**Background**

A data-centre operator stores spare and returned servers in tall racks. Technicians now fetch them by ladder, which is slow and hurts backs. The buyer, an integrator who fits automation to this one site, needs a mobile robot that takes a server out of a rack, carries it and shelves it again. The integrator writes the fleet software and services the robots.

**Goals**

- Handle 1U and 2U servers up to 40 kg, 750 mm deep, bodies 430 to 448 mm wide.
- Serve undersides from 400 to 2,900 mm above the floor.
- Reach 850 mm sideways from the travelling position.
- Drive at 1.0 m/s, raise at 0.5 m/s, reach at 0.25 m/s.
- Set a server down within 5 mm.
- Work 6 hours between charges at 300 W average, from 48 V.

**Constraints**

- Racks carry servers on side ledges, 360 mm clear between them, with one free unit (44 mm) under each server.
- Aisle 1,250 mm wide; turning space at the row ends 1,600 mm across; clear height 3,600 mm.
- Raised floor: at most 500 kg with a server; steps between tiles up to 3 mm.
- Indoors, dry, 15 to 35 °C. People may enter the aisle: ISO 3691-4 applies.
- The integrator needs a network connection without opening a cover, and controls that are reached with hand tools.
- Ten robots a year. Build cost 80,000 euro each, with tooling spread over the first year.
- The maker is a special-machinery builder with machining, fabrication, plastics and assembly shops, and suppliers for castings, forgings, extrusions, composites, mouldings, surface treatment, electronics and catalogue drive parts.

**Design reasoning**

**Design decisions**

1. **The server hangs 1 m out.** From the aisle's middle the rack front is 625 mm away, so a 750 mm server is centred 1,000 mm out. It weighs 392 N. Over the casters, 385 mm from the middle, it tips with 392 × 0.615 = 241 N m. The fork, about 14 kg moved 0.85 m, adds 117 N m. With its mass centred, the robot resists with 410 × 9.81 × 0.385 = 1,549 N m.

2. **A lift with a fork, not an arm.** An arm's shoulder would hold 392 N m before its own weight. A fork on a lift leaves that to guide rails. A telescopic mast would travel lower, but 3,600 mm of headroom makes this needless, and each stage adds play. One fixed column it is.

3. **Belts raise the carriage.** A 32 mm screw of 20 mm lead needs 1,500 rpm for 0.5 m/s; over 2.8 m between simple bearings it whirls near 500 rpm. Two steel-cord belts have no such limit, and one remains if the other parts. Carriage, deck and fork are estimated at 60 kg, so the lift holds 100 × 9.81 = 981 N, or 40 N m on 32-tooth, 8 mm pitch pulleys. The 750 W gearmotor gives 55 N m and 512 mm/s. Its brake holds 2.4 × 25 = 60 N m. A second 60 N m brake sits on the pulley shaft itself, in case gearhead or coupling fails.

4. **A stock tube makes the column.** Ten columns need some 30 m of profile, too little to pay for an extrusion die within the cost aim. A stock 300 × 100 × 5 tube in 6063 gets two welded bars, whose rail seats are then milled in line. Deck, fork and server, about 87 kg at 460 mm from the rails, bend it with 392 N m. The tube alone turns 392,000 × 2,900 / (69,000 × 7.38 × 10⁶) = 2.2 mrad, which drops the server 1 mm.

5. **Two cheeks carry the deck.** At full reach the nearer cheek takes 392 × (0.5 + 1,000/482) = 1.0 kN from the server, and about 1.5 kN with fork and deck. Its arm is 20 × 33 mm at the weakest place: 1,500 × 188 / 3,630 = 78 MPa, against 276 MPa yield for 6061-T6. Two ties join the cheeks; a shim on each side is ground to the measured gap.

6. **A single slide fills the deck.** A two-stage fork would get by with a shorter deck, but a second stage has no room in a 44 mm gap. The tines with their belts take 31.5 mm. Travel 850, block spacing 79 and block length 57 use 986 of the 1,000 mm rails, so the blocks can hardly stand further apart. The worst block carries about 2.0 kN. A tine is weakest at its tail roller's pocket: 116 N m on 3,000 mm³ is about 40 MPa. The 200 W motor pushes with 5.8 / 0.0191 = 304 N; we rate it at 250 N.

7. **Belts on the tines finish the move.** At full reach their middle is 920 mm out, 80 mm short of the server's place. Each tine therefore carries a flat belt. With a friction coefficient of 0.3 the server needs 118 N; two motors at 1.35 N m on 14 mm radius give 193 N.

8. **Rockers for uneven tiles.** Two driven wheels turn the robot on the spot; four steered drives would cost more and gain nothing here. On a rigid frame with six wheels, a tile step could unload a drive wheel. So each drive wheel shares a rocker with a front caster, swinging 1.5° each way. A 3 mm step turns it under half a degree. Two 28 N m drives push with 700 N; 450 kg at 1 m/s² plus rolling needs about 540 N. With the mass centred, some 1,130 N rests on the drive wheels, so this takes a friction coefficient of 0.48, and full braking 0.72. Grip must be measured before acceleration and scanner fields are set.

9. **Energy, leads and stopping.** Two 48 V, 21 Ah packs hold 2,016 Wh; the duty takes 1,800 Wh. They lie low in front, with ballast low behind. One drag chain behind the beam takes power, signal and Ethernet leads to the deck; a small one feeds the fork. Three safety scanners, a pressure-sensitive edge under the deck, stop buttons and limit switches report to one safety controller. It ramps the drives down, then opens two contactors. Once the deck is more than 90 mm up, driving is blocked, not just held to 0.2 m/s: the wheel brakes stay closed, and the controller stops the robot if a wheel turns.

10. **Covers without large tools.** An injection tool for a 1.1 m cover costs six figures, over 10,000 euro a robot in the first year. The base covers are vacuum formed in ABS with 3° draft. The column is clad in bent aluminium. Small shells with rounded ends are printed in PETG.

**Making**

- Chassis and rockers: laser-cut S235, welded; the rocker boss is bored after welding.
- Cheeks, tines, slider, spars: milled 6061. The tines' pockets and the spars' bearing seats rule out plain plate work.
- Deck floor, mounts, tray: laser-cut; floor and tray are tapped in jigs.
- Shafts and axles: bar stock, ground or turned where bearings sit.
- Light band: rotationally moulded HDPE, opened on the router.
- Bought: wheel drives, gearmotors, rails, belts, bearings, batteries, amplifiers, scanners.

**Assembly and service**

1. Weld the chassis; fit rockers, wheels and casters.
2. Fit lift shaft, motor and brake, then electronics, ballast and batteries.
3. Slide skirt and band on from front and rear.
4. Stand the column on its foot; lay the front and side top covers.
5. Build deck and fork on the carriage, and lower it onto the rails from above.
6. Fit head plate, idlers and belts; clamp the belts.
7. Close the rear panels, rear cover, cap and hood.

For service, the cover behind the column is held by two hex-key screws and slides off rearward; fuses, computer and safety controller lie below. A network socket sits in the rear band. M12 screws through the floor plate raise the robot off its wheels.

**Check against the brief**

- 40 kg, 750 mm servers: met by the static sums above; fatigue to be worked out, load test to follow. Widths: met, a 448 mm body clears the hood by 46 mm.
- Heights: met; the belts' top runs from 348 to 2,978 mm.
- Ledges and free unit: met; the fork is 322 wide and 31.5 mm high. Drawn out 6 mm under the server, it keeps 6.5 mm below; its own weight takes 4.7 × 14 / 40 × 457 / 515 × 980 / 515 = 2.8 mm at the tip.
- Reach: met, 850 mm.
- Speeds: met by gearing; 1.0 m/s driving, 0.51 m/s lifting, and up to 0.6 m/s reaching, of which 0.25 m/s is used.
- Aisle: met, 1,115 mm over the stop button. Turning: met, 1,420 mm with the server drawn back over the deck.
- Height: met; 3,211 mm, or 3,215 mm at the camera post with the deck up.
- Mass: about 450 kg with a server, estimated from the parts and to be weighed.
- Six hours: met by new packs, with a tenth in hand; missed at 80% capacity, their usual end of life, with 5.4 hours. This needs packs of 1,800 / (0.8 × 96) = 23.4 Ah or more, to be tested aged.
- Tile steps: the rockers follow 3 mm; climbing a step from standstill is to be tested. It takes 1,640 × 14.7 / 34.5 = 700 N at the front casters, or a friction coefficient of 0.62; with less, larger casters are needed.
- Placing within 5 mm: to be tested, along the aisle and into the rack. The ledges set the height, so sag doesn't count here, but a sagging server can strike them on its way in. Estimated sag is 4.7 mm with the load centred on the fork, and more further out: at the server's place at least 4.7 × 1,000 / 920 = 5.1 mm, and most at its far end. Taken as tilt at the fork's blocks, 515 mm short of the fork's middle, it lets the server's far end hang 4.7 × 595 / 515 × 970 / 515 = 10.2 mm low. So the control carries a server in and out 20 mm above its ledges; the free unit above the server leaves 44 mm for this. Setting down then takes 26 mm of lift, to 6 mm under the server, within the 30 mm that the safety controller allows with the fork out. The sag is still to be measured over load and reach before release. It is the price of closely spaced blocks.
- ISO 3691-4 and 35 °C without a fan: to be tested. The aisle leaves (1,250 − 1,115) / 2 = 67 mm on each side, but the standard wants 0.5 m for people. Speed and access there must be agreed with the buyer.
- Network and hand-tool access: met by the rear band's socket and the rear cover's two screws.
- Ten a year: met; no process here needs a larger batch.
- 80,000 euro: not costed yet, and due before release. Stock tube, formed covers and printed shells serve it.
- Weak spot: the wheel brakes' 813 N can slow 450 kg at 1.8 m/s², less if the robot weighs more. With a full load raised, the rear casters are estimated to lift at 2.1 m/s². A low speed with a raised deck wouldn't soften the brakes, and 2.1 / 1.8 leaves only a sixth in hand. So instead of allowing 0.2 m/s, the safety controller blocks driving until the deck is down; moving the base to correct its place at a high shelf then costs up to 2 × 2.63 / 0.5 = 11 s of lift travel.

design.py (build123d, millimetres) builds the pieces and their assembly, and ends with product, the parts list, where each made piece names the folder of its shop programs. Its other words: bodies: what moves as one, the first standing still; joins: how the copies of a body hold; joints: a tree, each at 0 in the pose drawn; stops: copies that meet at the end of a range; couples: gears, screws, belts and cables; rolls: how it runs on the floor; cables: drawn only; order: each copy with the way it comes from, and how far; show: about six seconds of the product at work; along: threaded on before the wire is fixed; bends: pressed aside as the other moves; carries: the load of its use; yearly: how many are made in a year; spec: the ratings, loads, sizes and flows of such a product; drives: what moves each axis; tools: tool points with their payload. Part 1 of 4:

FILE: design.py
"""A mobile robot that shelves servers: driven base, lift column, deck with a reaching fork, belts on the tines."""
import functools
import math

from build123d import *


PX, NX, PY, NY, UP, DOWN = (1, 0, 0), (-1, 0, 0), (0, 1, 0), (0, -1, 0), (0, 0, 1), (0, 0, -1)
SIDES = (-1, 1)
CUT = Mode.SUBTRACT
PITCH = {3: 0.5, 4: 0.7, 5: 0.8, 6: 1, 8: 1.25, 10: 1.5, 12: 1.75}
CLEAR = {3: 3.4, 4: 4.5, 5: 5.5, 6: 6.6, 8: 9, 10: 11, 12: 13.5}
SEAM, LEAD_IN = 1, 0.3
WALL, DRAFT = 3, 3

# Base covers
BASE_W, BASE_L, BASE_R = 1100, 1140, 200
SKIRT_Z, SPLIT_Z, BAND_Z, TOP_Z = 20, 80, 138, 150
SKIRT_EDGE, BAND_EDGE, TOP_EDGE, TOP_INSET = 35, 18, 10, 22
SKIRT_OPENING, BAND_OPENING = (960, 1000, 130), (970, 1010, 135)
NOTCH_W, NOTCH_Z, NOTCH_FLARE = 520, 52, 40
BAND_SLOT, BAND_SLOT_Z, TOP_SLOT, TOP_SLOT_Y = (50, 10), 90, (80, 6), -528
HUMP = [(-150, 523, 45), (-40, 523, 45), (70, 521, 45), (180, 512, 45), (290, 490, 44), (400, 445, 31), (510, 370, -4)]  # y, half width, rise
HUMP_SINK, HUMP_POWER = 6, 5
SCOOP_Y, SCOOP_Z, SCOOP_R, SCOOP_EDGE = -145, 348, 200, 15
SEAM_X, SEAM_SIDE_Y = 300, -125
VENT_COUNT, VENT_PITCH, VENT_W, VENT_L, VENT_Y = 27, 16, 7, 36, 445
BUTTON_Z, BUTTON_HOLE, SIDE_BUTTON_Y = 102, 22.5, -335
REAR_BUTTON_X, KEY_X, SOCKET_X, RELEASE_X = -150, -50, 50, 150
BASE_SCANNER, SCANNER_W, SCANNER_BODY, SCANNER_HEAD, SCANNER_SCREW = (-420, 470), 60, 46, 40, 24

# Column
COLUMN_HALF, COLUMN_FRONT, COLUMN_REAR, COLUMN_R, PANEL_T = 186, 70, 294, 50, 2
FRONT_PANEL_END, REAR_PANEL_END = 134, 206  # behind each rail stays a slot for a belt tongue, which a brush closes
PANEL_Z, PANEL_PITCH, PANELS = 190, 725, 4
PANEL_SCREW_Y, PANEL_SCREW_INSET = 128, 90
REAR_SCREW_Y, REAR_SCREW_INSET = 235, 170
CAMERA_Z, CAMERA_HOLE = 1535, 18
HEAD_Z, HEAD_T = PANEL_Z + PANELS * PANEL_PITCH, 12
RAIL_X, RAIL_Y, RAIL_W, RAIL_H = 184, 150, 28, 26  # size 30 profile rail

# Cap
CAP_W, CAP_L, CAP_R, CAP_Y, CAP_H, CAP_T = 625, 545, 125, 142, 100, 3
CAP_TOP_EDGE, CAP_LOW_EDGE = 52, 36
CAP_Z = HEAD_Z + HEAD_T + CAP_T
CAP_POSTS = [(i * 176, y) for i in SIDES for y in (130, 235)]
CAP_OPENING = ((-165, 165), (76 - CAP_Y, 258 - CAP_Y), 20)

# Carriage hood
HOOD_HALF, HOOD_SEAM_X, HOOD_EDGE, HOOD_TOP, HOOD_SKIRT, HOOD_LOW = 290, 238, 26, 425, 275, 240
HOOD_LINE = [(-126, 285), (-72, 285), (18, HOOD_TOP), (425, HOOD_TOP), (425, HOOD_SKIRT)]
HOOD_RADII = (40, 45, 40)
HOOD_LEDGE, HOOD_GAP = 12, 5
HOOD_SCREWS = {-1: [(70, 375), (70, 320)], 1: [(275, 375), (275, 320)]}
CHEEK_X, CHEEK_T = 231, 20

# Deck; its y counts from its middle
DECK_Y, DECK_L, DECK_W, DECK_Z, DECK_TOP, DECK_R, DECK_EDGE, DECK_T = -310, 1090, 360, 215, 295, 55, 18, 2
END_X, TOP_LIP, LOW_LIP, LIP_SCREW_Y = 470, 25, 40, 149
POD_X, POD_Y, POD_Z, POD_R, POD_EDGE = (162, 278), -278, (216, 288), 32, 14
POD_HOLE_D, POD_HOLES = 3, [(244, 236), (244, 268)]
DECK_SIDES = {"rear": (-END_X, END_X), "front": (-END_X, POD_X[0]), "nose": (POD_X[1], END_X)}
SIDE_SCREWS = {"rear": (-420, -140, 140, 420), "front": (-420, -140, 120), "nose": (310, 400), "pod": (180, 265)}
END_SCREWS = [(485, LIP_SCREW_Y), (514, 40)]
DECK_INLET, DECK_INLET_D = (-273, 256), 28
PLATE_TOP = DECK_TOP - DECK_T
POST_X, POST_W, POST_H, POST_R, POST_EYE_Z, POST_SCREW_Z = (-515, -447), 76, 292, 15, 555, (330, 520)
POST_WINDOW = (30, 18)
HOUSING_X, HOUSING_W, HOUSING_Z, HOUSING_R, HOUSING_NOTCH = (-516, -385), 329, (302, 363), 18, (-440, 82)
TINE_Y, TINE_W, TINE_Z, TINE_T = 104, 114, 317, 30
HOUSING_SCREWS, HOUSING_RAKE, HOUSING_BEVEL = [(j * 24, 334) for j in SIDES], 12, 26
TIP_PLATE, TIP_PLATE_X, TIP_PLATE_T, TIP_HOLE_D = (28, 76), 515, 2, 4


def aim(at, way):
    """The place of a screw or hole that goes in at a point, along way."""
    return Plane(origin=at, z_dir=-Vector(way)).location


def rod(d, spots, way, length, mode=Mode.ADD):
    with Locations(*[aim(s, way) for s in spots]):
        Cylinder(d / 2, length, align=(Align.CENTER, Align.CENTER, Align.MAX), mode=mode)


def drill(d, spots, way, depth):
    rod(d, spots, way, depth, CUT)


def tap(m, spots, way, depth):
    """Blind tapped holes, drilled three pitches deeper than the thread."""
    drill(m, spots, way, depth)
    drill(m - PITCH[m], spots, way, depth + 3 * PITCH[m])


def seat(d, spots, way, depth):
    """Bores for bearings, with a lead-in."""
    drill(d, spots, way, depth)
    with Locations(*[aim(s, way) for s in spots]):
        Cone(d / 2, d / 2 + LEAD_IN, LEAD_IN, align=(Align.CENTER, Align.CENTER, Align.MAX), mode=CUT)


def block(xs, ys, zs, mode=Mode.ADD):
    with Locations((min(xs), min(ys), min(zs))):
        Box(abs(xs[1] - xs[0]), abs(ys[1] - ys[0]), abs(zs[1] - zs[0]), align=Align.MIN, mode=mode)


def outline(points, r=0):
    """A polygon with rounded corners; a third number in a point is that corner's own radius."""
    with BuildSketch() as s:
        Polygon(*[p[:2] for p in points], align=None)
        for p in points:
            if radius := (p[2] if len(p) > 2 else r):
                fillet(s.vertices().sort_by_distance((*p[:2], 0))[0], radius)
    return s.sketch


def window(xs, ys, r=0):
    return outline([(xs[0], ys[0]), (xs[1], ys[0]), (xs[1], ys[1]), (xs[0], ys[1])], r)


def centred(w, l, r=0, at=(0, 0)):
    return window((at[0] - w / 2, at[0] + w / 2), (at[1] - l / 2, at[1] + l / 2), r)


def mirrored(half):
    return half + [(-p[0], *p[1:]) for p in reversed(half)]


def pad(sketch, plane, span, mode=Mode.ADD):
    """Extrudes a sketch over a span along the plane's normal."""
    extrude(plane.offset(min(span)) * sketch, abs(span[1] - span[0]), dir=plane.z_dir, mode=mode)


def level(spots, z):
    return [(x, y, z) for x, y in spots]


def corners(dx, dy, at=(0, 0)):
    return [(at[0] + i * dx, at[1] + j * dy) for i in SIDES for j in SIDES]


def both(spots):
    return [(i * p[0], *p[1:]) for i in SIDES for p in spots]


# ---------------------------------------------------------------- covers of the base
def tub(rim_z, floor_z, inset, edge, wall, past=0):
    """A drafted body on the base's plan, widest at its rim; with wall, the room inside; past runs it on beyond the rim."""
    way = 1 if floor_z > rim_z else -1
    less = inset + wall - past * math.tan(math.radians(DRAFT))
    with BuildPart() as p:
        plan = Plane.XY.offset(rim_z - way * past) * centred(BASE_W - 2 * less, BASE_L - 2 * less, BASE_R - less)
        extrude(plan, way * (abs(floor_z - rim_z) + past - wall), taper=DRAFT)
        fillet(p.edges().group_by(Axis.Z)[-1 if way > 0 else 0], edge - wall)
    return p.part


def skirt_body(wall=0, past=0):
    return tub(SPLIT_Z, SKIRT_Z, 0, SKIRT_EDGE, wall, past)


def band_body(wall=0, past=0):
    return tub(SPLIT_Z + SEAM, BAND_Z, 0, BAND_EDGE, wall, past)


def band_face(side, along):
    """A point on the band's drafted side at the height of the buttons, and the way into it."""
    lean = math.radians(DRAFT)
    less = (BUTTON_Z - SPLIT_Z - SEAM) * math.tan(lean)
    if side == "left":
        return (-BASE_W / 2 + less, along, BUTTON_Z), (math.cos(lean), 0, -math.sin(lean))
    return (along, BASE_L / 2 - less, BUTTON_Z), (0, -math.cos(lean), -math.sin(lean))


PANEL_FITTINGS = [band_face("left", SIDE_BUTTON_Y), *[band_face("rear", x) for x in (REAR_BUTTON_X, KEY_X, SOCKET_X, RELEASE_X)]]
SKIRT_SCREWS = both([(318, -510), (492, -240), (492, -170), (490, -112), (492, 130), (492, 295), (318, 510)])
SKIRT_NUT_D, SKIRT_NUT_FLANGE = 8, (16, 1.2)
BAND_POSTS = both([(265, -519), (335, -519), (500, -280), (500, 310), (335, 519), (265, 519)])
SEAM_POSTS = both([(500, -148), (500, -98)])
TOP_SCREWS = [(x, y) for x, y in BAND_POSTS if y > VENT_Y]  # the covers over the lift shaft come off only with a hex key
MAGNET_POSTS = [s for s in BAND_POSTS if s not in TOP_SCREWS]
HALVES = {-1: (-BASE_L, SEAM_SIDE_Y - SEAM / 2), 1: (SEAM_SIDE_Y + SEAM / 2, BASE_L)}  # skirt and band part ahead of the drive wheels, and slide off to front and rear


def skirt_notch():
    """In plan; its sides flare inward, so that they slant in the skirt's rounded edge."""
    x, y = NOTCH_W / 2, -BASE_L / 2 - 10
    return outline(mirrored([(x, y), (x + NOTCH_FLARE, y + NOTCH_FLARE, 10), (x + NOTCH_FLARE, 10 - SKIRT_OPENING[1] / 2)]))


def skirt_half(end):
    with BuildPart() as p:
        add(skirt_body())
        add(skirt_body(WALL, 5), mode=CUT)
        pad(centred(*SKIRT_OPENING), Plane.XY, (0, SPLIT_Z), CUT)
        pad(skirt_notch(), Plane.XY, (0, NOTCH_Z), CUT)
        drill(SKIRT_NUT_D + 0.2, level(SKIRT_SCREWS, SKIRT_Z), UP, WALL)
        block((-BASE_W, BASE_W), HALVES[end], (0, TOP_Z), Mode.INTERSECT)
    return p.part


def make_skirt_front():
    return skirt_half(-1)


def make_skirt_rear():
    return skirt_half(1)


def oval(size, at, rotation=0):
    with BuildSketch() as s:
        with Locations(at):
            SlotOverall(*size, rotation=rotation)
    return s.sketch


def band_half(end):
    with BuildPart() as p:
        add(band_body())
        add(band_body(WALL, 5), mode=CUT)
        pad(centred(*BAND_OPENING), Plane.XY, (SPLIT_Z, TOP_Z), CUT)
        pad(oval(BAND_SLOT, (0, BAND_SLOT_Z)), Plane.XZ, (0, BASE_L), CUT)
        drill(CLEAR[5], level(BAND_POSTS + SEAM_POSTS, BAND_Z), DOWN, WALL)
        for at, way in PANEL_FITTINGS:
            drill(BUTTON_HOLE, [Vector(at) - Vector(way)], way, WALL + 2)
        block((-BASE_W, BASE_W), HALVES[end], (0, TOP_Z), Mode.INTERSECT)
    return p.part


def make_band_front():
    return band_half(-1)


def make_band_rear():
    return band_half(1)


@functools.cache
def top_body(wall=0, past=0):
    """The silver top: a flat lid with a hump over wheels and column, scooped out in front for the deck."""
    arches = []
    for y, half, rise in HUMP:
        turns = [math.sin(math.pi * (k / 16 - 0.5)) for k in range(17)]
        points = [((half - wall / 3) * t, y, TOP_Z - HUMP_SINK - wall + (rise + HUMP_SINK) * (1 - abs(t) ** HUMP_POWER)) for t in turns]
        low = [(points[k][0], y, BAND_Z + 1) for k in (-1, 0)]
        arches.append(Wire([Edge.make_spline([Vector(q) for q in points], parameters=list(range(17))), *[Edge.make_line(a, b) for a, b in zip([points[-1], *low], [*low, points[0]])]]))
    with BuildPart() as hump:
        add(Solid.make_loft(arches))
        drill(2 * (SCOOP_R + wall), [(-BASE_W, SCOOP_Y, SCOOP_Z)], PX, 2 * BASE_W)
        fillet(hump.faces().filter_by(GeomType.CYLINDER)[0].edges().sort_by(Axis.Z)[-1], SCOOP_EDGE - wall)
    with BuildPart() as p:
        add(tub(BAND_Z, TOP_Z, TOP_INSET, TOP_EDGE, wall, past))
        add(hump.part)
    return p.part


def column_opening(gap):
    """The plan of the column with its rails, as the covers round it are cut."""
    x, rail = COLUMN_HALF + gap, RAIL_X + RAIL_H + gap
    y0, y1 = RAIL_Y - RAIL_W / 2 - gap, RAIL_Y + RAIL_W / 2 + gap
    return outline(mirrored([(x, COLUMN_FRONT - gap, COLUMN_R + gap), (x, y0, 0), (rail, y0), (rail, y1), (x, y1, 0), (x, COLUMN_REAR + gap, COLUMN_R + gap)]), 4)


def top_panel(xs, ys):
    with BuildPart() as p:
        add(top_body())
        add(top_body(WALL, 5), mode=CUT)
        drill(CLEAR[6], level(TOP_SCREWS, TOP_Z), DOWN, WALL)
        block(xs, ys, (BAND_Z + SEAM / 4, 2 * TOP_Z), Mode.INTERSECT)
    return p.part


TOP_GAP = 3
CENTRE_SPAN, SIDE_SPAN = (-SEAM_X + SEAM / 2, SEAM_X - SEAM / 2), (SEAM_X + SEAM / 2, BASE_W)
VENTS = [((k - (VENT_COUNT - 1) / 2) * VENT_PITCH, VENT_Y) for k in range(VENT_COUNT)]


def vent_slots():
    with BuildSketch() as s:
        with Locations(*VENTS):
            SlotOverall(VENT_L, VENT_W, rotation=90)
    return s.sketch


def make_top_front():
    with BuildPart() as p:
        add(top_panel(CENTRE_SPAN, (-BASE_L, RAIL_Y - SEAM / 2)))
        pad(column_opening(TOP_GAP), Plane.XY, (BAND_Z, 2 * TOP_Z), CUT)
        pad(oval(TOP_SLOT, (0, TOP_SLOT_Y)), Plane.XY, (BAND_Z, 2 * TOP_Z), CUT)
    return p.part


def make_top_rear():
    with BuildPart() as p:
        add(top_panel(CENTRE_SPAN, (RAIL_Y + SEAM / 2, BASE_L)))
        pad(column_opening(TOP_GAP), Plane.XY, (BAND_Z, 2 * TOP_Z), CUT)
        pad(vent_slots(), Plane.XY, (BAND_Z, 2 * TOP_Z), CUT)
    return p.part


def make_top_front_right():
    return top_panel(SIDE_SPAN, HALVES[-1])


def make_top_front_left():
    return mirror(make_top_front_right(), Plane.YZ)


def make_top_rear_right():
    return top_panel(SIDE_SPAN, HALVES[1])


def scanner_screws(at):
    return [(at[0] + s * SCANNER_SCREW, at[1] + s * SCANNER_SCREW) for s in SIDES]


def scanner_opening():
    return centred(SCANNER_W + 4, SCANNER_W + 4, 10, BASE_SCANNER)


def make_top_rear_left():
    panel = mirror(make_top_rear_right(), Plane.YZ)
    with BuildPart() as p:
        add(panel)
        pad(scanner_opening(), Plane.XY, (TOP_Z - WALL - 1, 2 * TOP_Z), CUT)
    return p.part


# ---------------------------------------------------------------- covers of the column
def channel(half, back, end, r, t):
    """The section of a sheet bent to a U: its back at y = back, its legs reaching to y = end."""
    inside = back + math.copysign(t, end - back)
    return outline([(half, end), (half, back, r), (-half, back, r), (-half, end), (t - half, end), (t - half, inside, r - t), (half - t, inside, r - t), (half - t, end)])


PANEL_SCREW_Z, REAR_SCREW_Z = ((inset, PANEL_PITCH - inset) for inset in (PANEL_SCREW_INSET, REAR_SCREW_INSET))
PANEL_SPAN = (SEAM / 2, PANEL_PITCH - SEAM / 2)


def make_front_panel():
    with BuildPart() as p:
        pad(channel(COLUMN_HALF, COLUMN_FRONT, FRONT_PANEL_END, COLUMN_R, PANEL_T), Plane.XY, PANEL_SPAN)
        drill(CLEAR[3], [(-COLUMN_HALF, PANEL_SCREW_Y, z) for z in PANEL_SCREW_Z], PX, 2 * COLUMN_HALF)
    return p.part


def make_camera_panel():
    with BuildPart() as p:
        add(make_front_panel())
        drill(CAMERA_HOLE, [(0, COLUMN_FRONT, CAMERA_Z - PANEL_Z - PANEL_PITCH)], PY, PANEL_T)
    return p.part


def make_rear_panel():
    with BuildPart() as p:
        pad(channel(COLUMN_HALF, COLUMN_REAR, REAR_PANEL_END, COLUMN_R, PANEL_T), Plane.XY, PANEL_SPAN)
        drill(CLEAR[4], [(-COLUMN_HALF, REAR_SCREW_Y, z) for z in REAR_SCREW_Z], PX, 2 * COLUMN_HALF)
    return p.part


# ---------------------------------------------------------------- cap
def cap_plan(less):
    return centred(CAP_W - 2 * less, CAP_L - 2 * less, CAP_R - less)


def cap_body(wall=0):
    with BuildPart() as p:
        pad(cap_plan(wall), Plane.XY, (wall, CAP_H - wall))
        fillet(p.edges().group_by(Axis.Z)[-1], CAP_TOP_EDGE - wall)
        fillet(p.edges().group_by(Axis.Z)[0], CAP_LOW_EDGE - wall)
    return p.part


BAND_LIP = 14
CAP_POST_SPOTS = [(x, y - CAP_Y) for x, y in CAP_POSTS]


def make_light_band():
    with BuildPart() as p:
        add(cap_body())
        add(cap_body(WALL), mode=CUT)
        pad(cap_plan(CAP_TOP_EDGE + BAND_LIP), Plane.XY, (CAP_H / 2, CAP_H), CUT)
        pad(cap_plan(CAP_LOW_EDGE + BAND_LIP), Plane.XY, (0, CAP_H / 2), CUT)
    return p.part


def make_cap_tray():
    with BuildPart() as p:
        pad(cap_plan(CAP_LOW_EDGE + 2), Plane.XY, (0, CAP_T))
        pad(window(*CAP_OPENING), Plane.XY, (0, CAP_T), CUT)
        drill(CLEAR[5], level(CAP_POST_SPOTS, 0), UP, CAP_T)
    return p.part


def make_cap_lid():
    with BuildPart() as p:
        pad(cap_plan(CAP_TOP_EDGE + 2), Plane.XY, (0, CAP_T))
        drill(CLEAR[5], level(CAP_POST_SPOTS, 0), UP, CAP_T)
    return p.part


# ---------------------------------------------------------------- hood of the carriage
def hood_section(depth):
    """All that lies so far under the hood's outer line, seen from the side."""
    (y0, z0), (y1, _), (y2, z2), (y3, _), _ = HOOD_LINE
    shift = depth * math.tan(math.atan2(z2 - z0, y2 - y1) / 2)
    return outline([(y0 - 30, z0 - depth), (y1 + shift, z0 - depth, HOOD_RADII[0] + depth), (y2 + shift, z2 - depth, HOOD_RADII[1] - depth), (y3 - depth, z2 - depth, HOOD_RADII[2] - depth), (y3 - depth, 200), (y0 - 30, 200)])


@functools.cache
def hood_body(depth):
    with BuildPart() as p:
        pad(hood_section(depth), Plane.YZ, (0, HOOD_HALF - depth))
        fillet([e for e in p.faces().sort_by(Axis.X)[-1].edges() if e.center().Z > 201 and e.center().Y > HOOD_LINE[0][0] - 29], HOOD_EDGE - depth)
    return p.part


def hood_half(end):
    """The side view of the hood's front (-1) or rear (1) half."""
    y, high = RAIL_Y + end * SEAM / 2, HOOD_TOP + 5
    if end > 0:
        return window((y, HOOD_LINE[-1][0] + 5), (HOOD_SKIRT, high))
    return outline([(HOOD_LINE[0][0], HOOD_LOW), (-10, HOOD_LOW, 20), (30, HOOD_SKIRT, 20), (y, HOOD_SKIRT), (y, high), (HOOD_LINE[0][0], high)])


def hood_panel(end):
    half = (-HOOD_SEAM_X + SEAM / 2, HOOD_SEAM_X - SEAM / 2)
    with BuildPart() as p:
        pad(hood_section(0), Plane.YZ, half)
        pad(hood_section(PANEL_T), Plane.YZ, half, CUT)
        pad(hood_half(end), Plane.YZ, half, Mode.INTERSECT)
        pad(column_opening(HOOD_GAP), Plane.XY, (HOOD_SKIRT, HOOD_TOP), CUT)
    return p.part


def hood_side(end):
    """A right side shell, with a ledge to which the panel is bonded and two bosses that reach the cheek."""
    inner, screws = HOOD_SEAM_X + SEAM / 2, HOOD_SCREWS[end]
    outer, room = hood_body(0), hood_body(WALL)
    with BuildPart() as ledge:
        pad(hood_section(PANEL_T), Plane.YZ, (inner - HOOD_LEDGE, inner + 5))
        pad(hood_section(PANEL_T + WALL), Plane.YZ, (inner - HOOD_LEDGE, inner + 5), CUT)
    with BuildPart() as p:
        add(outer)
        add(room, mode=CUT)
        block((0, inner), (-BASE_L, BASE_L), (0, 2 * HOOD_TOP), CUT)
        add(ledge.part)
        pad(hood_half(end), Plane.YZ, (0, HOOD_HALF), Mode.INTERSECT)
        seats = [(CHEEK_X + CHEEK_T, y, z) for y, z in screws]
        rod(16, seats, PX, HOOD_HALF - 1 - CHEEK_X - CHEEK_T)
        drill(CLEAR[4], seats, PX, HOOD_HALF)
        drill(8.5, [(HOOD_HALF, y, z) for y, z in screws], NX, 5)
    return p.part


def make_hood_front():
    return hood_panel(-1)


def make_hood_rear():
    return hood_panel(1)


def make_hood_front_right():
    return hood_side(-1)


def make_hood_front_left():
    return mirror(hood_side(-1), Plane.YZ)


def make_hood_rear_right():
    return hood_side(1)


def make_hood_rear_left():
    return mirror(hood_side(1), Plane.YZ)


# ---------------------------------------------------------------- covers of the deck
def deck_side_section(side, t=DECK_T):
    y, r = side * DECK_W / 2, DECK_EDGE
    top, low, inner = y - side * TOP_LIP, y - side * LOW_LIP, y - side * t
    return outline([(low, DECK_Z), (y, DECK_Z, r), (y, DECK_TOP, r), (top, DECK_TOP), (top, DECK_TOP - t), (inner, DECK_TOP - t, r - t), (inner, DECK_Z + t, r - t), (low, DECK_Z + t)])


def deck_side(which, side):
    x0, x1 = DECK_SIDES[which]
    with BuildPart() as p:
        pad(deck_side_section(side), Plane.YZ, (x0 + SEAM / 2, x1 - SEAM / 2))
        drill(CLEAR[4], [(x, side * LIP_SCREW_Y, DECK_Z) for x in SIDE_SCREWS[which]], UP, DECK_T)
        if side > 0:
            drill(DECK_INLET_D, [(DECK_INLET[0], DECK_W / 2, DECK_INLET[1])], NY, DECK_T)
    return p.part


def make_deck_side_rear():
    return deck_side("rear", 1)


def make_deck_side_front():
    return deck_side("front", -1)


def make_deck_side_nose():
    return deck_side("nose", -1)


def cushion(xs, ys, zs, r, edge):
    """A box with rounded corners in plan and rounded edges above and below."""
    with BuildPart() as p:
        pad(window(xs, ys, r), Plane.XY, zs)
        fillet(p.edges().group_by(Axis.Z)[0] + p.edges().group_by(Axis.Z)[-1], edge)
    return p.part


def make_deck_corner():
    """Half of an end cap: the deck's rim from the seam round to the middle."""
    x, y = DECK_L / 2, DECK_W / 2
    with BuildPart() as p:
        add(cushion((-x, x), (-y, y), (DECK_Z, DECK_TOP), DECK_R, DECK_EDGE))
        add(cushion((WALL - x, x - WALL), (WALL - y, y - WALL), (DECK_Z + DECK_T, DECK_TOP - DECK_T), DECK_R - WALL, DECK_EDGE - WALL), mode=CUT)
        for lip, span in ((TOP_LIP, (DECK_TOP - 10, DECK_TOP)), (LOW_LIP, (DECK_Z, DECK_Z + 10))):
            pad(centred(DECK_L - 2 * lip, DECK_W - 2 * lip, DECK_R - lip), Plane.XY, span, CUT)
        block((END_X + SEAM / 2, x), (0.2, y), (DECK_Z, DECK_TOP), Mode.INTERSECT)
        drill(CLEAR[4], level(END_SCREWS, DECK_Z), UP, DECK_T)
    return p.part


def make_deck_corner_mirrored():
    return mirror(make_deck_corner(), Plane.XZ)


def make_pod():
    (x0, x1), (z0, z1), root = POD_X, POD_Z, -DECK_W / 2 + 10
    with BuildPart() as nose:
        add(cushion(POD_X, (POD_Y, 0), POD_Z, POD_R, POD_EDGE))
        block(POD_X, (root, 0), POD_Z, CUT)
    with BuildPart() as p:
        pad(deck_side_section(-1), Plane.YZ, POD_X)
        add(nose.part)
        add(cushion((x0 + WALL, x1 - WALL), (POD_Y + WALL, 0), (z0 + WALL, z1 - WALL), POD_R - WALL, POD_EDGE - WALL), mode=CUT)
        drill(CLEAR[4], [(x, -LIP_SCREW_Y, DECK_Z) for x in SIDE_SCREWS["pod"]], UP, DECK_T)
        drill(POD_HOLE_D, [(x, POD_Y, z) for x, z in POD_HOLES], PY, WALL)
    return p.part


def make_post():
    (x0, x1), top = POST_X, PLATE_TOP + POST_H
    with BuildPart() as p:
        pad(window(POST_X, (-POST_W / 2, POST_W / 2), POST_R), Plane.XY, (PLATE_TOP, top))
        chamfer(p.edges().group_by(Axis.Z)[-1], 2)
        pad(window((x0 + WALL, x1 - WALL), (WALL - POST_W / 2, POST_W / 2 - WALL), POST_R - WALL), Plane.XY, (PLATE_TOP, top - WALL), CUT)
        pad(oval(POST_WINDOW, (0, POST_EYE_Z), 90), Plane.YZ, (x1 - WALL, x1), CUT)
        drill(CLEAR[4], [(x0, 0, z) for z in POST_SCREW_Z], PX, WALL)
    return p.part


def housing_plan(less):
    (x0, x1), (nx, nw), y, r = HOUSING_X, HOUSING_NOTCH, HOUSING_W / 2 - less, HOUSING_R - less
    x0, x1, nx, ny = x0 + less, x1 - less, nx + less, nw / 2 + less
    bevel = HOUSING_BEVEL - less * (2 - math.sqrt(2))
    return outline([(x0, bevel - y), (x0 + bevel, -y), (x1, -y, 5 - less), (x1, y, 5 - less), (x0 + bevel, y), (x0, y - bevel), (x0, ny, 8 - less), (nx, ny, 12 + less), (nx, -ny, 12 + less), (x0, -ny, 8 - less)], r)


def make_fork_housing():
    """Its length lies along x, as on the printer's bed."""
    (x0, x1), (z0, z1), across = HOUSING_X, HOUSING_Z, Plane.XY.rotated((0, 0, 90))
    with BuildPart() as p:
        pad(housing_plan(0), across, HOUSING_Z)
        chamfer(p.edges().group_by(Axis.Z)[-1], 1.5)
        pad(housing_plan(WALL), across, (z0, z1 - WALL), CUT)
        for j in SIDES:
            pad(outline([(x1 - 6, z0), (x1 + HOUSING_RAKE, z0), (x1, TINE_Z + TINE_T), (x1 - 6, TINE_Z + TINE_T)]), Plane.YZ, (j * (HOUSING_W / 2 - WALL), j * HOUSING_W / 2))
            block((j * (TINE_Y - TINE_W / 2 - 0.5), j * (HOUSING_W / 2 - WALL)), (x1 - 6, x1), (z0, TINE_Z + TINE_T + 0.5), CUT)
            block((j * TINE_Y - 10, j * TINE_Y + 10), (x0, x0 + WALL), (z0, z0 + 6), CUT)
        drill(CLEAR[4], [(y, x1, z) for y, z in HOUSING_SCREWS], NY, WALL)
    return p.part


# ---------------------------------------------------------------- chassis
PLATE_T, RIB_T = 12, 8
FLOOR_Z = SKIRT_Z + WALL
FLOOR_TOP = FLOOR_Z + PLATE_T
FLOOR_HALF = [(200, -500), (200, -528), (350, -528), (350, -500), (310, -470), (310, -315), (508, -315), (508, -90), (310, -90), (310, 100), (508, 100), (508, 320), (310, 320), (310, 470), (350, 500), (350, 528)]
RIB_X = 284
RIB_OUT = RIB_X + RIB_T
CROSS_RIB_Y, CROSS_RIB_TOP = (-500, -190, 42, 310), 105
RIB_PORTS = [(x, 72) for x in (-200, 0, 200)]
CONTACT_X, CONTACT_W, CONTACT_TOP = 130, 80, 62
CHARGE_SCREWS = both([(CONTACT_X + i * 30, 52) for i in SIDES])
JACK_HOLES = both([(455, -290), (455, 125)])  # M12 screws here raise the robot off its wheels
WHEEL_D, WHEEL_W, TRACK = 160, 44, 850
AXLE_Z = WHEEL_D / 2
# With 40 kg at full lift the rear castors stay down to 2.1 m/s2; the wheel brakes give 1.8 at most.
PIVOT_Y, PIVOT_Z, PIVOT_D, PIVOT_PLAY, ROCK = -240, 75, 30, 0.04, 1.5
CASTER_X, CASTER_Y, CASTER_H, CASTER_D, CASTER_TRAIL, CASTER_HOLE = 385, 405, 100, 75, 25, 30
ROCKER_X = (CASTER_X - PLATE_T / 2, CASTER_X + PLATE_T / 2)
PAD_W = 90
PAD_REACH = CASTER_X - RIB_OUT
LUG_X, LUG_W, LUG_TOP = 338, 110, 102
BOSS_D, BOSS_X, BUSH_D, BUSH_L, BUSH_FLANGE, BUSH_GRIP = 50, (LUG_X + PLATE_T + 2, 418), 34, 24, 2, 0.04
STUB_END = BOSS_X[1] + BUSH_FLANGE + 0.5
END_WASHER_D, END_WASHER_T = 42, 5
DRIVE_SPIGOT, DRIVE_HOLE, WHEEL_PCD = 64, 33, 36
ROCKER_STOPS, BUFFER_D, BUFFER_H = [(CASTER_X, -298), (CASTER_X, 120)], 16, 8
BATTERY, BATTERY_X, BATTERY_Y = (276, 298, 92), 144, -341
BATTERY_TOP = FLOOR_TOP + BATTERY[2]
BATTERY_PAD, BATTERY_PAD_X, SIDE_PAD_Z, BAR_Z = (60, 40, 3), 230, 70, BATTERY_TOP + 2  # foam above and on all four sides of a pack is squeezed by a third
BAR_T, BAR_SCREWS = 6, corners(RIB_X + RIB_T / 2, 11, (0, BATTERY_Y))
MAGNET_D, MAGNET_H, HORN_Y = 12, 4, -160
MAGNET_Z = TOP_Z - WALL - MAGNET_H
CREST_Z, REST_Y, REST_D, REST_H = 186, (110, 190), 8, 3
BAY_Y, BAY, TRAY_T = 410, (550, 170), 6
BAY_SCREWS = corners(258, 68)
TRAY_Z = FLOOR_TOP + 2 * PLATE_T
TRAY_TOP = TRAY_Z + TRAY_T
SHELF_T, SHELF, SHELF_EARS, FRONT_SCANNER = 6, (-561, CROSS_RIB_Y[0] + RIB_T), (40, 70), (0, -531)
STAND_T, STAND_TOP, STAND_LEG, STAND_FOOT_Z = 6, 145, (456, 498), 62
STAND_SCREWS = [(sum(STAND_LEG) / 2 + j * 11, 100 - 22 * (j > 0)) for j in SIDES]

# Electrical units: length between the flanges, width, height, sockets
FLANGE_T, FLANGE_L, SOCKET_H = 3, 12, 6
UNIT = {"Computer": (125, 150, 55, 4), "Safety controller": (125, 68, 45, 6), "Network switch": (125, 36, 56, 4), "Converter": (125, 60, 38, 2), "Servo amplifier": (116, 75, 32, 2), "Fuse holder": (125, 30, 35, 4),
        "Braking resistor": (116, 35, 20, 2), "Contactor": (52, 50, 58, 2), "Return bar": (120, 22, 15, 4), "Deck terminal": (100, 24, 30, 4), "Deck distributor": (80, 50, 14, 3), "Deck switch": (80, 50, 14, 3)}
TRAY_UNITS = {"Computer": -173, "Safety controller": -58, "Network switch": 0, "Fuse holder": 39, "Converter": 90}
FLOOR_UNITS = {"Servo amplifier": [(-80, -65), (80, -65), (-400, 200)], "Contactor": [(-225, -90), (225, -90)], "Braking resistor": [(-400, 280)], "Return bar": [(0, 0)], "Deck terminal": [(0, 285)]}
DECK_UNITS = {"Deck distributor": (-165, 122), "Deck switch": (230, 122)}
STOP_BOARD, STOP_BOARD_X, STOP_BOARD_HOLES, STOP_BOARD_LIFT, BOARD_T = (120, 100), 186, corners(55, 45), 10, 1.6


def unit_screws(name, at, turned=False):
    reach = UNIT[name][0] / 2 + FLANGE_L / 2
    return [(at[0], at[1] + s * reach) if turned else (at[0] + s * reach, at[1]) for s in SIDES]


FLOOR_UNIT_SCREWS = [s for name, spots in FLOOR_UNITS.items() for at in spots for s in unit_screws(name, at)]
TRAY_UNIT_SCREWS = [s for name, x in TRAY_UNITS.items() for s in unit_screws(name, (x, 0), True)]
STOP_BOARD_PLUGS = {"supply": (-38, 41), "controller": (-16, 41), "logic": (8, 41), "light": (32, 41), "safety": (-36, -41), "left contactor": (-12, -41), "right contactor": (12, -41), "deck": (36, -41)}
STOP_BOARD_POSTS = [(STOP_BOARD_X + x, y) for x, y in STOP_BOARD_HOLES]

# Column and lift
FOOT_W, FOOT_Y, FOOT_T = 560, (57, 187), 20
FOOT_SCREWS = both([(x, y) for x in (224, 260) for y in (78, 172)])
BEAM_Z = FLOOR_TOP + FOOT_T
BEAM_W, BEAM_FRONT, BEAM_BACK, BEAM_WALL, END_PLATE_T = 300, 84, 184, 5, 15  # stock tube 300 x 100 x 5
BEAM_Y = (BEAM_FRONT + BEAM_BACK) / 2
RAIL_BAR_T, RAIL_BAR_Y, RAIL_BAR_Z = 38, (122, 177), 150
BLOCK_H, SHIM_STOCK = 45, 0.5
SHIM_T = CHEEK_X - RAIL_X - BLOCK_H
BEAM_PORTS = both([(x, BEAM_Y + j * 34) for x in (45, 130) for j in SIDES])
EYE_HOLES = both([(88, BEAM_Y)])  # for M12 eye bolts, by which the robot is hoisted
RAIL_Z, RAIL_PITCH, RAIL_HOLES, RAIL_END = 165, 80, 37, 20
RAIL_SCREW_Z = [RAIL_Z + RAIL_END + k * RAIL_PITCH for k in range(RAIL_HOLES)]
RAIL_SINK = 12
BLOCK_Z, BLOCK_HOLE, LIFT_TRAVEL = (264, 364), 20, 2630
SHAFT_Y, SHAFT_Z, SHAFT_D, SHAFT_X = 243, 90, 25, (-262, 228)
PULLEY_X, PULLEY_D, PULLEY_W, LIFT_BELT_W, LIFT_BELT_T, LIFT_TEETH, LIFT_PITCH = 125, 80, 38, 30, 3, 32, 8
KEY_W, KEY_H, KEY_SUNK, KEY_L = 8, 7, 4, 28  # DIN 6885 A
SHAFT_FIT, RING_FIT, SMALL_RING_FIT, END_PLAY = 0.012, 0.02, 0.01, 0.4  # k6 under bearings, N7 round them; end play between shims
BRAKE_D, BRAKE_L, BRAKE_HUB_D, BRAKE_HUB_X = 108, 75, 45, (-260, -226)
KEY_SEATS = (-PULLEY_X, PULLEY_X, 211, sum(BRAKE_HUB_X) / 2)
HOUSING_SPAN, HOUSING_HALF, HOUSING_TOP, HOUSING_HOLE, BEARING_X = (148, 172), 45, 123, 36, 150
BEARING = {"6205": (25, 52, 15, 33.6), "6004": (20, 42, 12, 27), "6001": (12, 28, 8, 17.1), "686": (6, 13, 5, 8.2)}  # bore, outside, width, inner ring
BEARING_FEET = both([(sum(HOUSING_SPAN) / 2, SHAFT_Y + j * HOUSING_HOLE) for j in SIDES])
GEAR_PILOT, GEAR_HOLE, COUPLING_X = 60, 28, (195, 265)
IDLER_Z, YOKE_GAP, YOKE_LEG, YOKE_W, YOKE_TOP, YOKE_BRIDGE, YOKE_LOW, TENSION_X = 3016, PULLEY_W + 2 + END_PLAY, 8, 40, 64, 15, -22, 14  # the belt clamps stay under the idlers through the buffers' whole stroke
TENSION_SCREWS = both([(PULLEY_X + i * TENSION_X, SHAFT_Y) for i in SIDES])
HEAD_PORT, HEAD_PORT_D = (6, 196), 16
PANEL_LEVELS, REAR_LEVELS = ([PANEL_Z + k * PANEL_PITCH + z for k in range(PANELS) for z in zs] for zs in (PANEL_SCREW_Z, REAR_SCREW_Z))
PANEL_RIB_T, RIB_FOOT_X, RIB_FOOT_T, RIB_STEM_X, RIB_SCREW_X, CABLE_WAY = 12, -50, 13, (56, 75), (-43, 44), ((-35, 15), 8.5)
BRUSH_T, BRUSH_BACK = 1.5, 244
TONGUE_X, TONGUE_Y, TONGUE_Z, TONGUE_H, TONGUE_FOOT, TONGUE_SCREWS = 97, (189, 200), 285, 96, (205, 222), [(209, j * 30) for j in SIDES]
STRIKE_X, STRIKE_Y, TARGET_Y = (155, 175), 210, BEAM_BACK + 3
LEAD_D, LEAD_PITCH, LEAD_GROOVE, LEAD_COVER_T, LEAD_COVER_SCREWS = 7, 7.2, (24, 8), 2, corners(15, 20, (180, 0))
CLAMP_X, CLAMP_T, CLAMP_SCREWS = (79, 153), 13, corners(22, 32, (PULLEY_X, 0))
LIFT_GAP, REACH_GAP, SQUEEZE = (5.3, 3.6), (3.2, 2.2), 0.1  # width and depth of the gaps for 8M and 5M teeth; a clamp squeezes the belt's back by a tenth
STOP_W, STOP_T, STOP_H, STOP_SCREW_Z, LIFT_BUFFER, BUFFER_STUD = 22, 34, 50, (-15, 2), (20, 25), 10
BUFFER_AT = (sum(STRIKE_X) / 2, (TONGUE_Y[0] + STRIKE_Y) / 2)
STOP_Z = (TONGUE_Z - TONGUE_H / 2 - LIFT_BUFFER[1] - STOP_H / 2, TONGUE_Z + TONGUE_H / 2 + LIFT_TRAVEL + LIFT_BUFFER[1] + STOP_H / 2)
END_ZONE = 90  # so far from each end a switch sees the tongue, and the lift must creep; from full speed one brake alone stops it in 70
LIMIT_Z = (TONGUE_Z - TONGUE_H / 2 + END_ZONE, TONGUE_Z + LIFT_TRAVEL + TONGUE_H / 2 - END_ZONE)
LIMIT, LIMIT_FACE_X, LIMIT_SCREWS = (40, 12, 26), TONGUE_X - 2, [(-22, j * 8.5) for j in SIDES]
CHAIN_D, ANCHOR_OFFSET, ANCHOR_REACH, ANCHOR_HALF, ANCHOR_SCREW_Z, ANCHOR_FOOT = 22, 20, 30, 15, 12, 10
FIXED_ANCHOR, MOVING_ANCHOR_X = (20, 1650), -86
CAMERA_D, CAMERA_L, CAMERA_SCREW_X, CAMERA_FLANGE, CAMERA_OUTLET_D = 16, 50, 15, 3.5, 16

# Carriage
ARM_Z, ARM_TIP_Z = 180, 197  # a finger has room between arm and base cover
CHEEK = [(-400, ARM_TIP_Z, 4), (-400, 217, 0), (-186, 217, 0), (-174, 213), (-122, 213, 8), (-122, 277), (-55, 277, 20), (35, 415), (330, 415), (330, 295), (285, 295, 20), (240, 212), (-25, 212, 30), (-95, ARM_Z), (-262, ARM_Z), (-368, ARM_TIP_Z)]
TIE_T, TIE_H, TIE_HOLE, TIES = 15, 80, 25, [(55, 315), (317, 355)]  # the front tie stands close to the blocks, so that the cheeks cannot rack
CHEEK_PORT = (22, 30, 7.5, (TONGUE_Y[0] + LEAD_GROOVE[1] / 2, TONGUE_Z))

# Deck and fork
FRAME, FLOOR_T, DECK_PLATE_T = (1050, 320, 35), 4, 10
DECK_FLOOR_Z = DECK_Z + DECK_T
SPAR_Y, SPAR_Z, SPAR_HALF = (65, 80), (DECK_FLOOR_Z + FLOOR_T, PLATE_TOP - DECK_PLATE_T), 516
SPAR_MID = sum(SPAR_Y) / 2
PLATE_SCREW_X, FLOOR_SCREW_X = (-430, -290, -150, 0, 150, 290, 430), (-440, -320, -60, 60, 320, 440)
ARM_SCREWS = corners(CHEEK_X + CHEEK_T / 2, SPAR_MID)
REACH, REACH_SHAFT_X, REACH_SHAFT_Z, REACH_SHAFT_D = 850, 495, 259, 14
REACH_MOTOR_X, REACH_MOTOR_Z, REACH_PILOT, REACH_HOLE = 205, 252, 40, 18.5
SPAR_PORT_X, SPAR_PORT_Z, SPAR_PORT_D = (110, 370), 234, 20  # leads cross on the floor, under the belts
MOTOR_PLATE, MOTOR_PLATE_T, MOTOR_WINDOW, MOTOR_SHIFT = (112, 58), 5, (54, 47), 3  # the motor slides so far each way, to tension its belt
MOTOR_PLATE_SCREWS = corners(45, 12, (REACH_MOTOR_X, REACH_MOTOR_Z))
REACH_SCREWS = corners(REACH_HOLE, REACH_HOLE, (REACH_MOTOR_X, REACH_MOTOR_Z))
TAKE_UP, SLIP_FIT, SPACER_D, SPACER_WALL = 4, 0.02, 16, 1.5  # screws draw the idlers of the reach belt and the tine belts so far each way
SMALL_KEY, SMALL_KEY_SUNK, SMALL_KEY_OFFSET = (25, 5, 5), 3, 6.5  # DIN 6885 A
SMALL_PULLEY_D, SMALL_PULLEY_W, REACH_BELT_W, REACH_BELT_T, REACH_TEETH, REACH_PITCH, PRIMARY_Y = 37, 22, 15, 2, 24, 5, -52
DECK_RAIL_X, DECK_RAIL_PITCH, DECK_RAIL_HOLES, DECK_RAIL_H, DECK_RAIL_SINK = -518, 60, 17, 12.5, 5.3  # size 15 profile rail
DECK_RAIL_SCREW_X = [DECK_RAIL_X + RAIL_END + k * DECK_RAIL_PITCH for k in range(DECK_RAIL_HOLES)]
DECK_BLOCK_X, DECK_BLOCK_HOLE = (-484, -405), 13
SLIDER_X, SLIDER_HALF, SLIDER_NECK, SLIDER_SHOULDER_Z, WING_HALF, WING_T = (-425, HOUSING_X[1] - WALL), 44, 17, 302, 63, 8
SLIDER_MID = sum(SLIDER_X) / 2
SLOT_BUFFER = 20
SLOT_X, SLOT_HALF = (SLIDER_X[0] - SLOT_BUFFER, SLIDER_X[1] + REACH + SLOT_BUFFER), 29
SLOT_BUFFER_Z = PLATE_TOP - DECK_PLATE_T / 2
WING_SCREWS, GRIP_SCREWS, GRIP_T = corners(9.5, 55, (SLIDER_MID, 0)), corners(12.5, 12.5, (SLIDER_MID, 0)), 8
BELT_TOP = REACH_SHAFT_Z + SMALL_PULLEY_D / 2 + REACH_BELT_T
HOME_SENSOR, POST_PORT = (SLIDER_MID, -38), (-461, -24)
GLIDE, GLIDE_H = (498, TINE_Y - TINE_W / 2 + 8), TINE_Z - PLATE_TOP - 0.5
BRACKET_W, BRACKET_T, BRACKET_TOP, POST_CAMERA_HOLE = 45, 15, 578, 18
BRACKET_SCREWS = [(POST_X[0] + WALL + BRACKET_T / 2, j * 17) for j in SIDES]
FORK_CHAIN_D, FORK_CHAIN_Y, CLIP_X, CLIP_Z, CLIP_REACH, CLIP_T, CLIP_R = 8, 23, 25, 312, 8, 2, 3
DECK_SCANNER, DECK_AMPLIFIER = (448, -112), (-40, 122)
DECK_BAY_SCREWS = [s for name, at in (("Servo amplifier", DECK_AMPLIFIER), *DECK_UNITS.items()) for s in unit_screws(name, at)]
EDGE_X, EDGE_Y, EDGE, EDGE_LEAD = (-490, 405), 125, (10, 8), (405, 112)
TINE_X, TINE_TOP, TINE_BAY_X, TINE_BAY_Z, TINE_WEB = (-511, 535), TINE_Z + TINE_T, (-504, -388), 329, 8
BELT_HALF, TINE_WALL_Y, CHANNEL_Y, CHANNEL_SKIN, CUTTER_R = 41, (29, 35), 53, 1.3, 5.5
ROLLER_X, ROLLER_D, ROLLER_ROOM, AXLE_D, TINE_BELT_T = (-330, 470), 28, 21.5, 6, 1.5
ROLLER_Z, ROLLER_BORE = TINE_TOP - ROLLER_D / 2, 10.5
NOSE_POCKET, NOSE_AXLE_L, TAKE_UP_Y, TAKE_UP_X, TAKE_UP_SINK = (22, 106), 102, 47, ROLLER_X[1] + 20, 7
BELT_MOTOR_X, BELT_MOTOR_HOLE, BELT_MOTOR_PILOT, BELT_MOTOR_SHAFT, MOTOR_POCKET, SET_SCREW_Y = -445, 11, 14, 6, 39, -49
PINION_D, PINION_TEETH, PINION_W, ROLLER_BELT_W, ROLLER_BELT_T = 21.1, 14, 12, 9, 1.5  # 5M teeth, on motor pulley and tail roller alike
MOUNT, MOUNT_T, MOUNT_SCREW_X, MOUNT_SHIFT = (68, 26), 3, 26, 2  # the motor slides so far each way, to tension its belt
DRIVER_BOARD, DRIVER_AT, DRIVER_HOLES, DRIVER_LIFT = (110, 70), (-447, -3), corners(49, 28), 20
DRIVER_PLUG_X, DRIVER_PLUG_Y = 16, -25.5
DRIVER_POSTS = [(DRIVER_AT[0] + x, DRIVER_AT[1] + y) for x, y in DRIVER_HOLES]
TINE_BLOCK_SCREWS = [s for x in DECK_BLOCK_X for s in corners(DECK_BLOCK_HOLE, DECK_BLOCK_HOLE, (x, 0))]
LIP_SCREWS = [(x, (1 if which == "rear" else -1) * LIP_SCREW_Y) for which, xs in SIDE_SCREWS.items() for x in xs]
CORNER_SCREWS = [(i * x, j * y) for i in SIDES for j in SIDES for x, y in END_SCREWS]


def make_chassis_floor():
    with BuildPart() as p:
        pad(outline(mirrored(FLOOR_HALF), 6), Plane.XY, (FLOOR_Z, FLOOR_TOP))
        bay = [(x, BAY_Y + y) for x, y in BAY_SCREWS]
        for m, spots in ((12, JACK_HOLES), (10, FOOT_SCREWS + bay), (8, BEARING_FEET), (5, BAND_POSTS + SEAM_POSTS), (4, FLOOR_UNIT_SCREWS)):
            drill(m, level(spots, FLOOR_TOP), DOWN, PLATE_T)
        drill(CLEAR[6], level(SKIRT_SCREWS, FLOOR_TOP), DOWN, PLATE_T)  # wide, as the skirt grows more than the steel
    return p.part


def make_side_rib():
    z = FLOOR_TOP
    edge = [(-500, z), (-45, z), (-45, 128, 40), (45, 128, 40), (45, z), (500, z), (500, 128, 5), (240, CREST_Z, 30), (60, CREST_Z, 30), (-110, MAGNET_Z, 30), (HORN_Y - 15, MAGNET_Z, 4), (HORN_Y - 28, BAR_Z, 4), (-500, BAR_Z, 5)]
    with BuildPart() as p:
        pad(outline(edge), Plane.YZ, (0, RIB_T))
        drill(PIVOT_D + 0.3, [(0, PIVOT_Y, PIVOT_Z)], PX, RIB_T)
        drill(GEAR_PILOT + 0.3, [(0, SHAFT_Y, SHAFT_Z)], PX, RIB_T)
        drill(CLEAR[6], [(0, *s) for s in corners(GEAR_HOLE, GEAR_HOLE, (SHAFT_Y, SHAFT_Z))], PX, RIB_T)
        drill(36, [(0, y, 135) for y in (110, 165)], PX, RIB_T)
        drill(6, [(0, *s) for s in STAND_SCREWS], PX, RIB_T)
        tap(4, [(RIB_T / 2, y, BAR_Z) for x, y in BAR_SCREWS if x > 0], DOWN, 10)
    return p.part


def make_cross_rib():
    with BuildPart() as p:
        pad(window((-RIB_X, RIB_X), (FLOOR_TOP, CROSS_RIB_TOP)), Plane.XZ, (-RIB_T, 0))
        drill(36, [(x, 0, z) for x, z in RIB_PORTS], PY, RIB_T)
        drill(5, [(x, 0, z) for x, z in CHARGE_SCREWS], PY, RIB_T)
    return p.part


def make_battery_divider():
    with BuildPart() as p:
        pad(window((CROSS_RIB_Y[0] + RIB_T, CROSS_RIB_Y[1]), (FLOOR_TOP, CROSS_RIB_TOP)), Plane.YZ, (-RIB_T / 2, RIB_T / 2))
    return p.part


def make_caster_pad():
    with BuildPart() as p:
        pad(outline([(-PAD_REACH, -PAD_W / 2), (PAD_W / 2, -PAD_W / 2, 8), (PAD_W / 2, PAD_W / 2, 8), (-PAD_REACH, PAD_W / 2)]), Plane.XY, (0, PLATE_T))
        drill(CLEAR[8], level(corners(CASTER_HOLE, CASTER_HOLE), 0), UP, PLATE_T)
    return p.part

def make_rocker():
    butt, ledge = PAD_REACH - CASTER_Y, CASTER_H + PLATE_T
    nose, tail = (FLOOR_TOP + BUFFER_H + round((abs(y - PIVOT_Y) + 6.7) * math.tan(math.radians(ROCK)), 1) for _, y in ROCKER_STOPS)
    belly = [(PIVOT_Y + y, z, 20) for y, z in ((-40, nose), (-20, FLOOR_TOP + 3), (20, FLOOR_TOP + 3), (40, nose))]
    edge = [(-440, ledge), (butt, ledge), (butt, nose, 4), *belly, (-85, nose, 30), (-50, 35, 30), (55, 35, 30), (95, tail, 10), (135, tail, 6), (135, 80, 10), (50, 128, 30), (-380, 128, 30), (-440, 120, 4)]
    with BuildPart() as p:
        pad(outline(edge), Plane.YZ, (-PLATE_T / 2, PLATE_T / 2))
        drill(BOSS_D + 0.3, [(-PLATE_T / 2, PIVOT_Y, PIVOT_Z)], PX, PLATE_T)
        drill(DRIVE_SPIGOT + 0.3, [(-PLATE_T / 2, 0, AXLE_Z)], PX, PLATE_T)
        drill(CLEAR[6], [(-PLATE_T / 2, *s) for s in corners(DRIVE_HOLE, DRIVE_HOLE, (0, AXLE_Z))], PX, PLATE_T)
    return p.part


def make_pivot_lug():
    with BuildPart() as p:
        pad(outline(mirrored([(LUG_W / 2, FLOOR_TOP, 0), (PIVOT_D / 2 + 8, LUG_TOP)]), 15), Plane.YZ, (0, PLATE_T))
        drill(PIVOT_D + 0.3, [(0, 0, PIVOT_Z)], PX, PLATE_T)
    return p.part


def make_scanner_shelf():
    """Welded on the front rib by two ears, beside the scanner that hangs under it."""
    (front, rear), (x0, x1), gap = SHELF, SHELF_EARS, CROSS_RIB_Y[0] - 1
    with BuildPart() as p:
        pad(outline(mirrored([(x0, gap), (x0, rear), (x1, rear), (x1, FRONT_SCANNER[1]), (x0, front)]), 3), Plane.XY, (CROSS_RIB_TOP, CROSS_RIB_TOP + SHELF_T))
        drill(CLEAR[3], level(scanner_screws(FRONT_SCANNER), CROSS_RIB_TOP), UP, SHELF_T)
        drill(24, level([FRONT_SCANNER], CROSS_RIB_TOP), UP, SHELF_T)
    return p.part


def make_scanner_stand():
    """Bent from plate and screwed to the left rib; the base scanner stands on it, free of the cover."""
    (x, y), t, half, wall = BASE_SCANNER, STAND_T, SCANNER_W / 2, -RIB_OUT
    section = outline([(wall, STAND_FOOT_Z), (wall, STAND_TOP, 2 * t), (x - half, STAND_TOP), (x - half, STAND_TOP - t), (wall - t, STAND_TOP - t, t), (wall - t, STAND_FOOT_Z)])
    plan = outline([(wall, STAND_LEG[0]), (wall, STAND_LEG[1]), (x + 2 * half, STAND_LEG[1]), (x + half, y + half), (x - half, y + half, 6), (x - half, y - half, 6), (x + half, y - half), (x + 2 * half, STAND_LEG[0])])
    with BuildPart() as p:
        pad(section, Plane.XZ, (-BASE_L, 0))
        pad(plan, Plane.XY, (0, STAND_TOP), Mode.INTERSECT)
        drill(CLEAR[6], [(wall, *s) for s in STAND_SCREWS], NX, t)
        drill(CLEAR[3], level(scanner_screws(BASE_SCANNER), STAND_TOP), DOWN, t)
        drill(24, level([BASE_SCANNER], STAND_TOP), DOWN, t)
    return p.part


def turned(profile):
    """A round piece about z, from its half section as (radius, z)."""
    with BuildPart() as p:
        revolve(Plane.XZ * outline(profile), Axis.Z)
    return p.part


def ring(bore, outside, length):
    return turned([(bore / 2, 0), (outside / 2, 0), (outside / 2, length), (bore / 2, length)])


def slots(spots, width, shift):
    with BuildSketch() as s:
        with Locations(*spots):
            SlotOverall(width + 2 * shift, width)
    return s.sketch


def sleeve(bore, outside, length, c=0.5):
    r, big = bore / 2, outside / 2
    inside = [(r + c, length), (r, length - c), (r, c), (r + c, 0)] if bore else [(0, length), (0, 0)]
    return [(big - c, 0), (big, c), (big, length - c), (big - c, length), *inside]


BOSS_SECTION, END_WASHER_SECTION = sleeve(BUSH_D, BOSS_D, BOSS_X[1] - BOSS_X[0], 1), sleeve(CLEAR[10], END_WASHER_D, END_WASHER_T)


def make_rocker_boss():
    return turned(BOSS_SECTION)


def make_end_washer():
    return turned(END_WASHER_SECTION)


def make_pivot_stub():
    """Welded into side rib and lug, clear of its ground journal."""
    with BuildPart() as p:
        rod(PIVOT_D - PIVOT_PLAY, [(RIB_X, 0, 0)], PX, STUB_END - RIB_X)
        chamfer(p.edges().filter_by(GeomType.CIRCLE), LEAD_IN)
        tap(10, [(STUB_END, 0, 0)], NX, 20)
    return p.part


def make_battery_bar():
    with BuildPart() as p:
        pad(centred(2 * RIB_OUT + 8, 40, 4), Plane.XY, (0, BAR_T))
        drill(CLEAR[4], [(x, y - BATTERY_Y, 0) for x, y in BAR_SCREWS], UP, BAR_T)
    return p.part


def make_ballast_plate():
    with BuildPart() as p:
        pad(centred(*BAY, 8), Plane.XY, (0, PLATE_T))
        drill(CLEAR[10], level(BAY_SCREWS, 0), UP, PLATE_T)
    return p.part


def make_electronics_tray():
    with BuildPart() as p:
        pad(centred(*BAY, 8), Plane.XY, (0, TRAY_T))
        for d, spots in ((CLEAR[10], BAY_SCREWS), (4, TRAY_UNIT_SCREWS), (3, STOP_BOARD_POSTS)):
            drill(d, level(spots, 0), UP, TRAY_T)
    return p.part


def bare_board(size, holes):
    with BuildPart() as p:
        pad(centred(*size), Plane.XY, (0, BOARD_T))
        drill(3.2, level(holes, 0), UP, BOARD_T)
    return p.part


def make_stop_board():
    return bare_board(STOP_BOARD, STOP_BOARD_HOLES)


def make_belt_driver_board():
    return bare_board(DRIVER_BOARD, DRIVER_HOLES)


# ---------------------------------------------------------------- column and lift
def make_column_foot():
    with BuildPart() as p:
        block((-FOOT_W / 2, FOOT_W / 2), FOOT_Y, (FLOOR_TOP, BEAM_Z))
        drill(CLEAR[10], level(FOOT_SCREWS, FLOOR_TOP), UP, FOOT_T)
        drill(CLEAR[10], level(BEAM_PORTS, FLOOR_TOP), UP, FOOT_T)
        drill(18, level(BEAM_PORTS, FLOOR_TOP), UP, 11)
    return p.part


STOPS = [(i * BUFFER_AT[0], z, k) for i in SIDES for z, k in zip(STOP_Z, (1, -1))]  # k: the way that the buffer points
STOP_SCREWS = [(x, z + k * dz) for x, z, k in STOPS for dz in STOP_SCREW_Z]
FIXED_ANCHOR_SCREWS = [(FIXED_ANCHOR[0], FIXED_ANCHOR[1] + j * ANCHOR_SCREW_Z) for j in SIDES]
RIB_SCREWS = [(x, z) for z in REAR_LEVELS for x in RIB_SCREW_X]
SWITCH_SCREWS = [(LIMIT_FACE_X + x, at + z) for at in LIMIT_Z for x, z in LIMIT_SCREWS]
CAMERA_SCREWS = both([(CAMERA_SCREW_X, CAMERA_Z)])
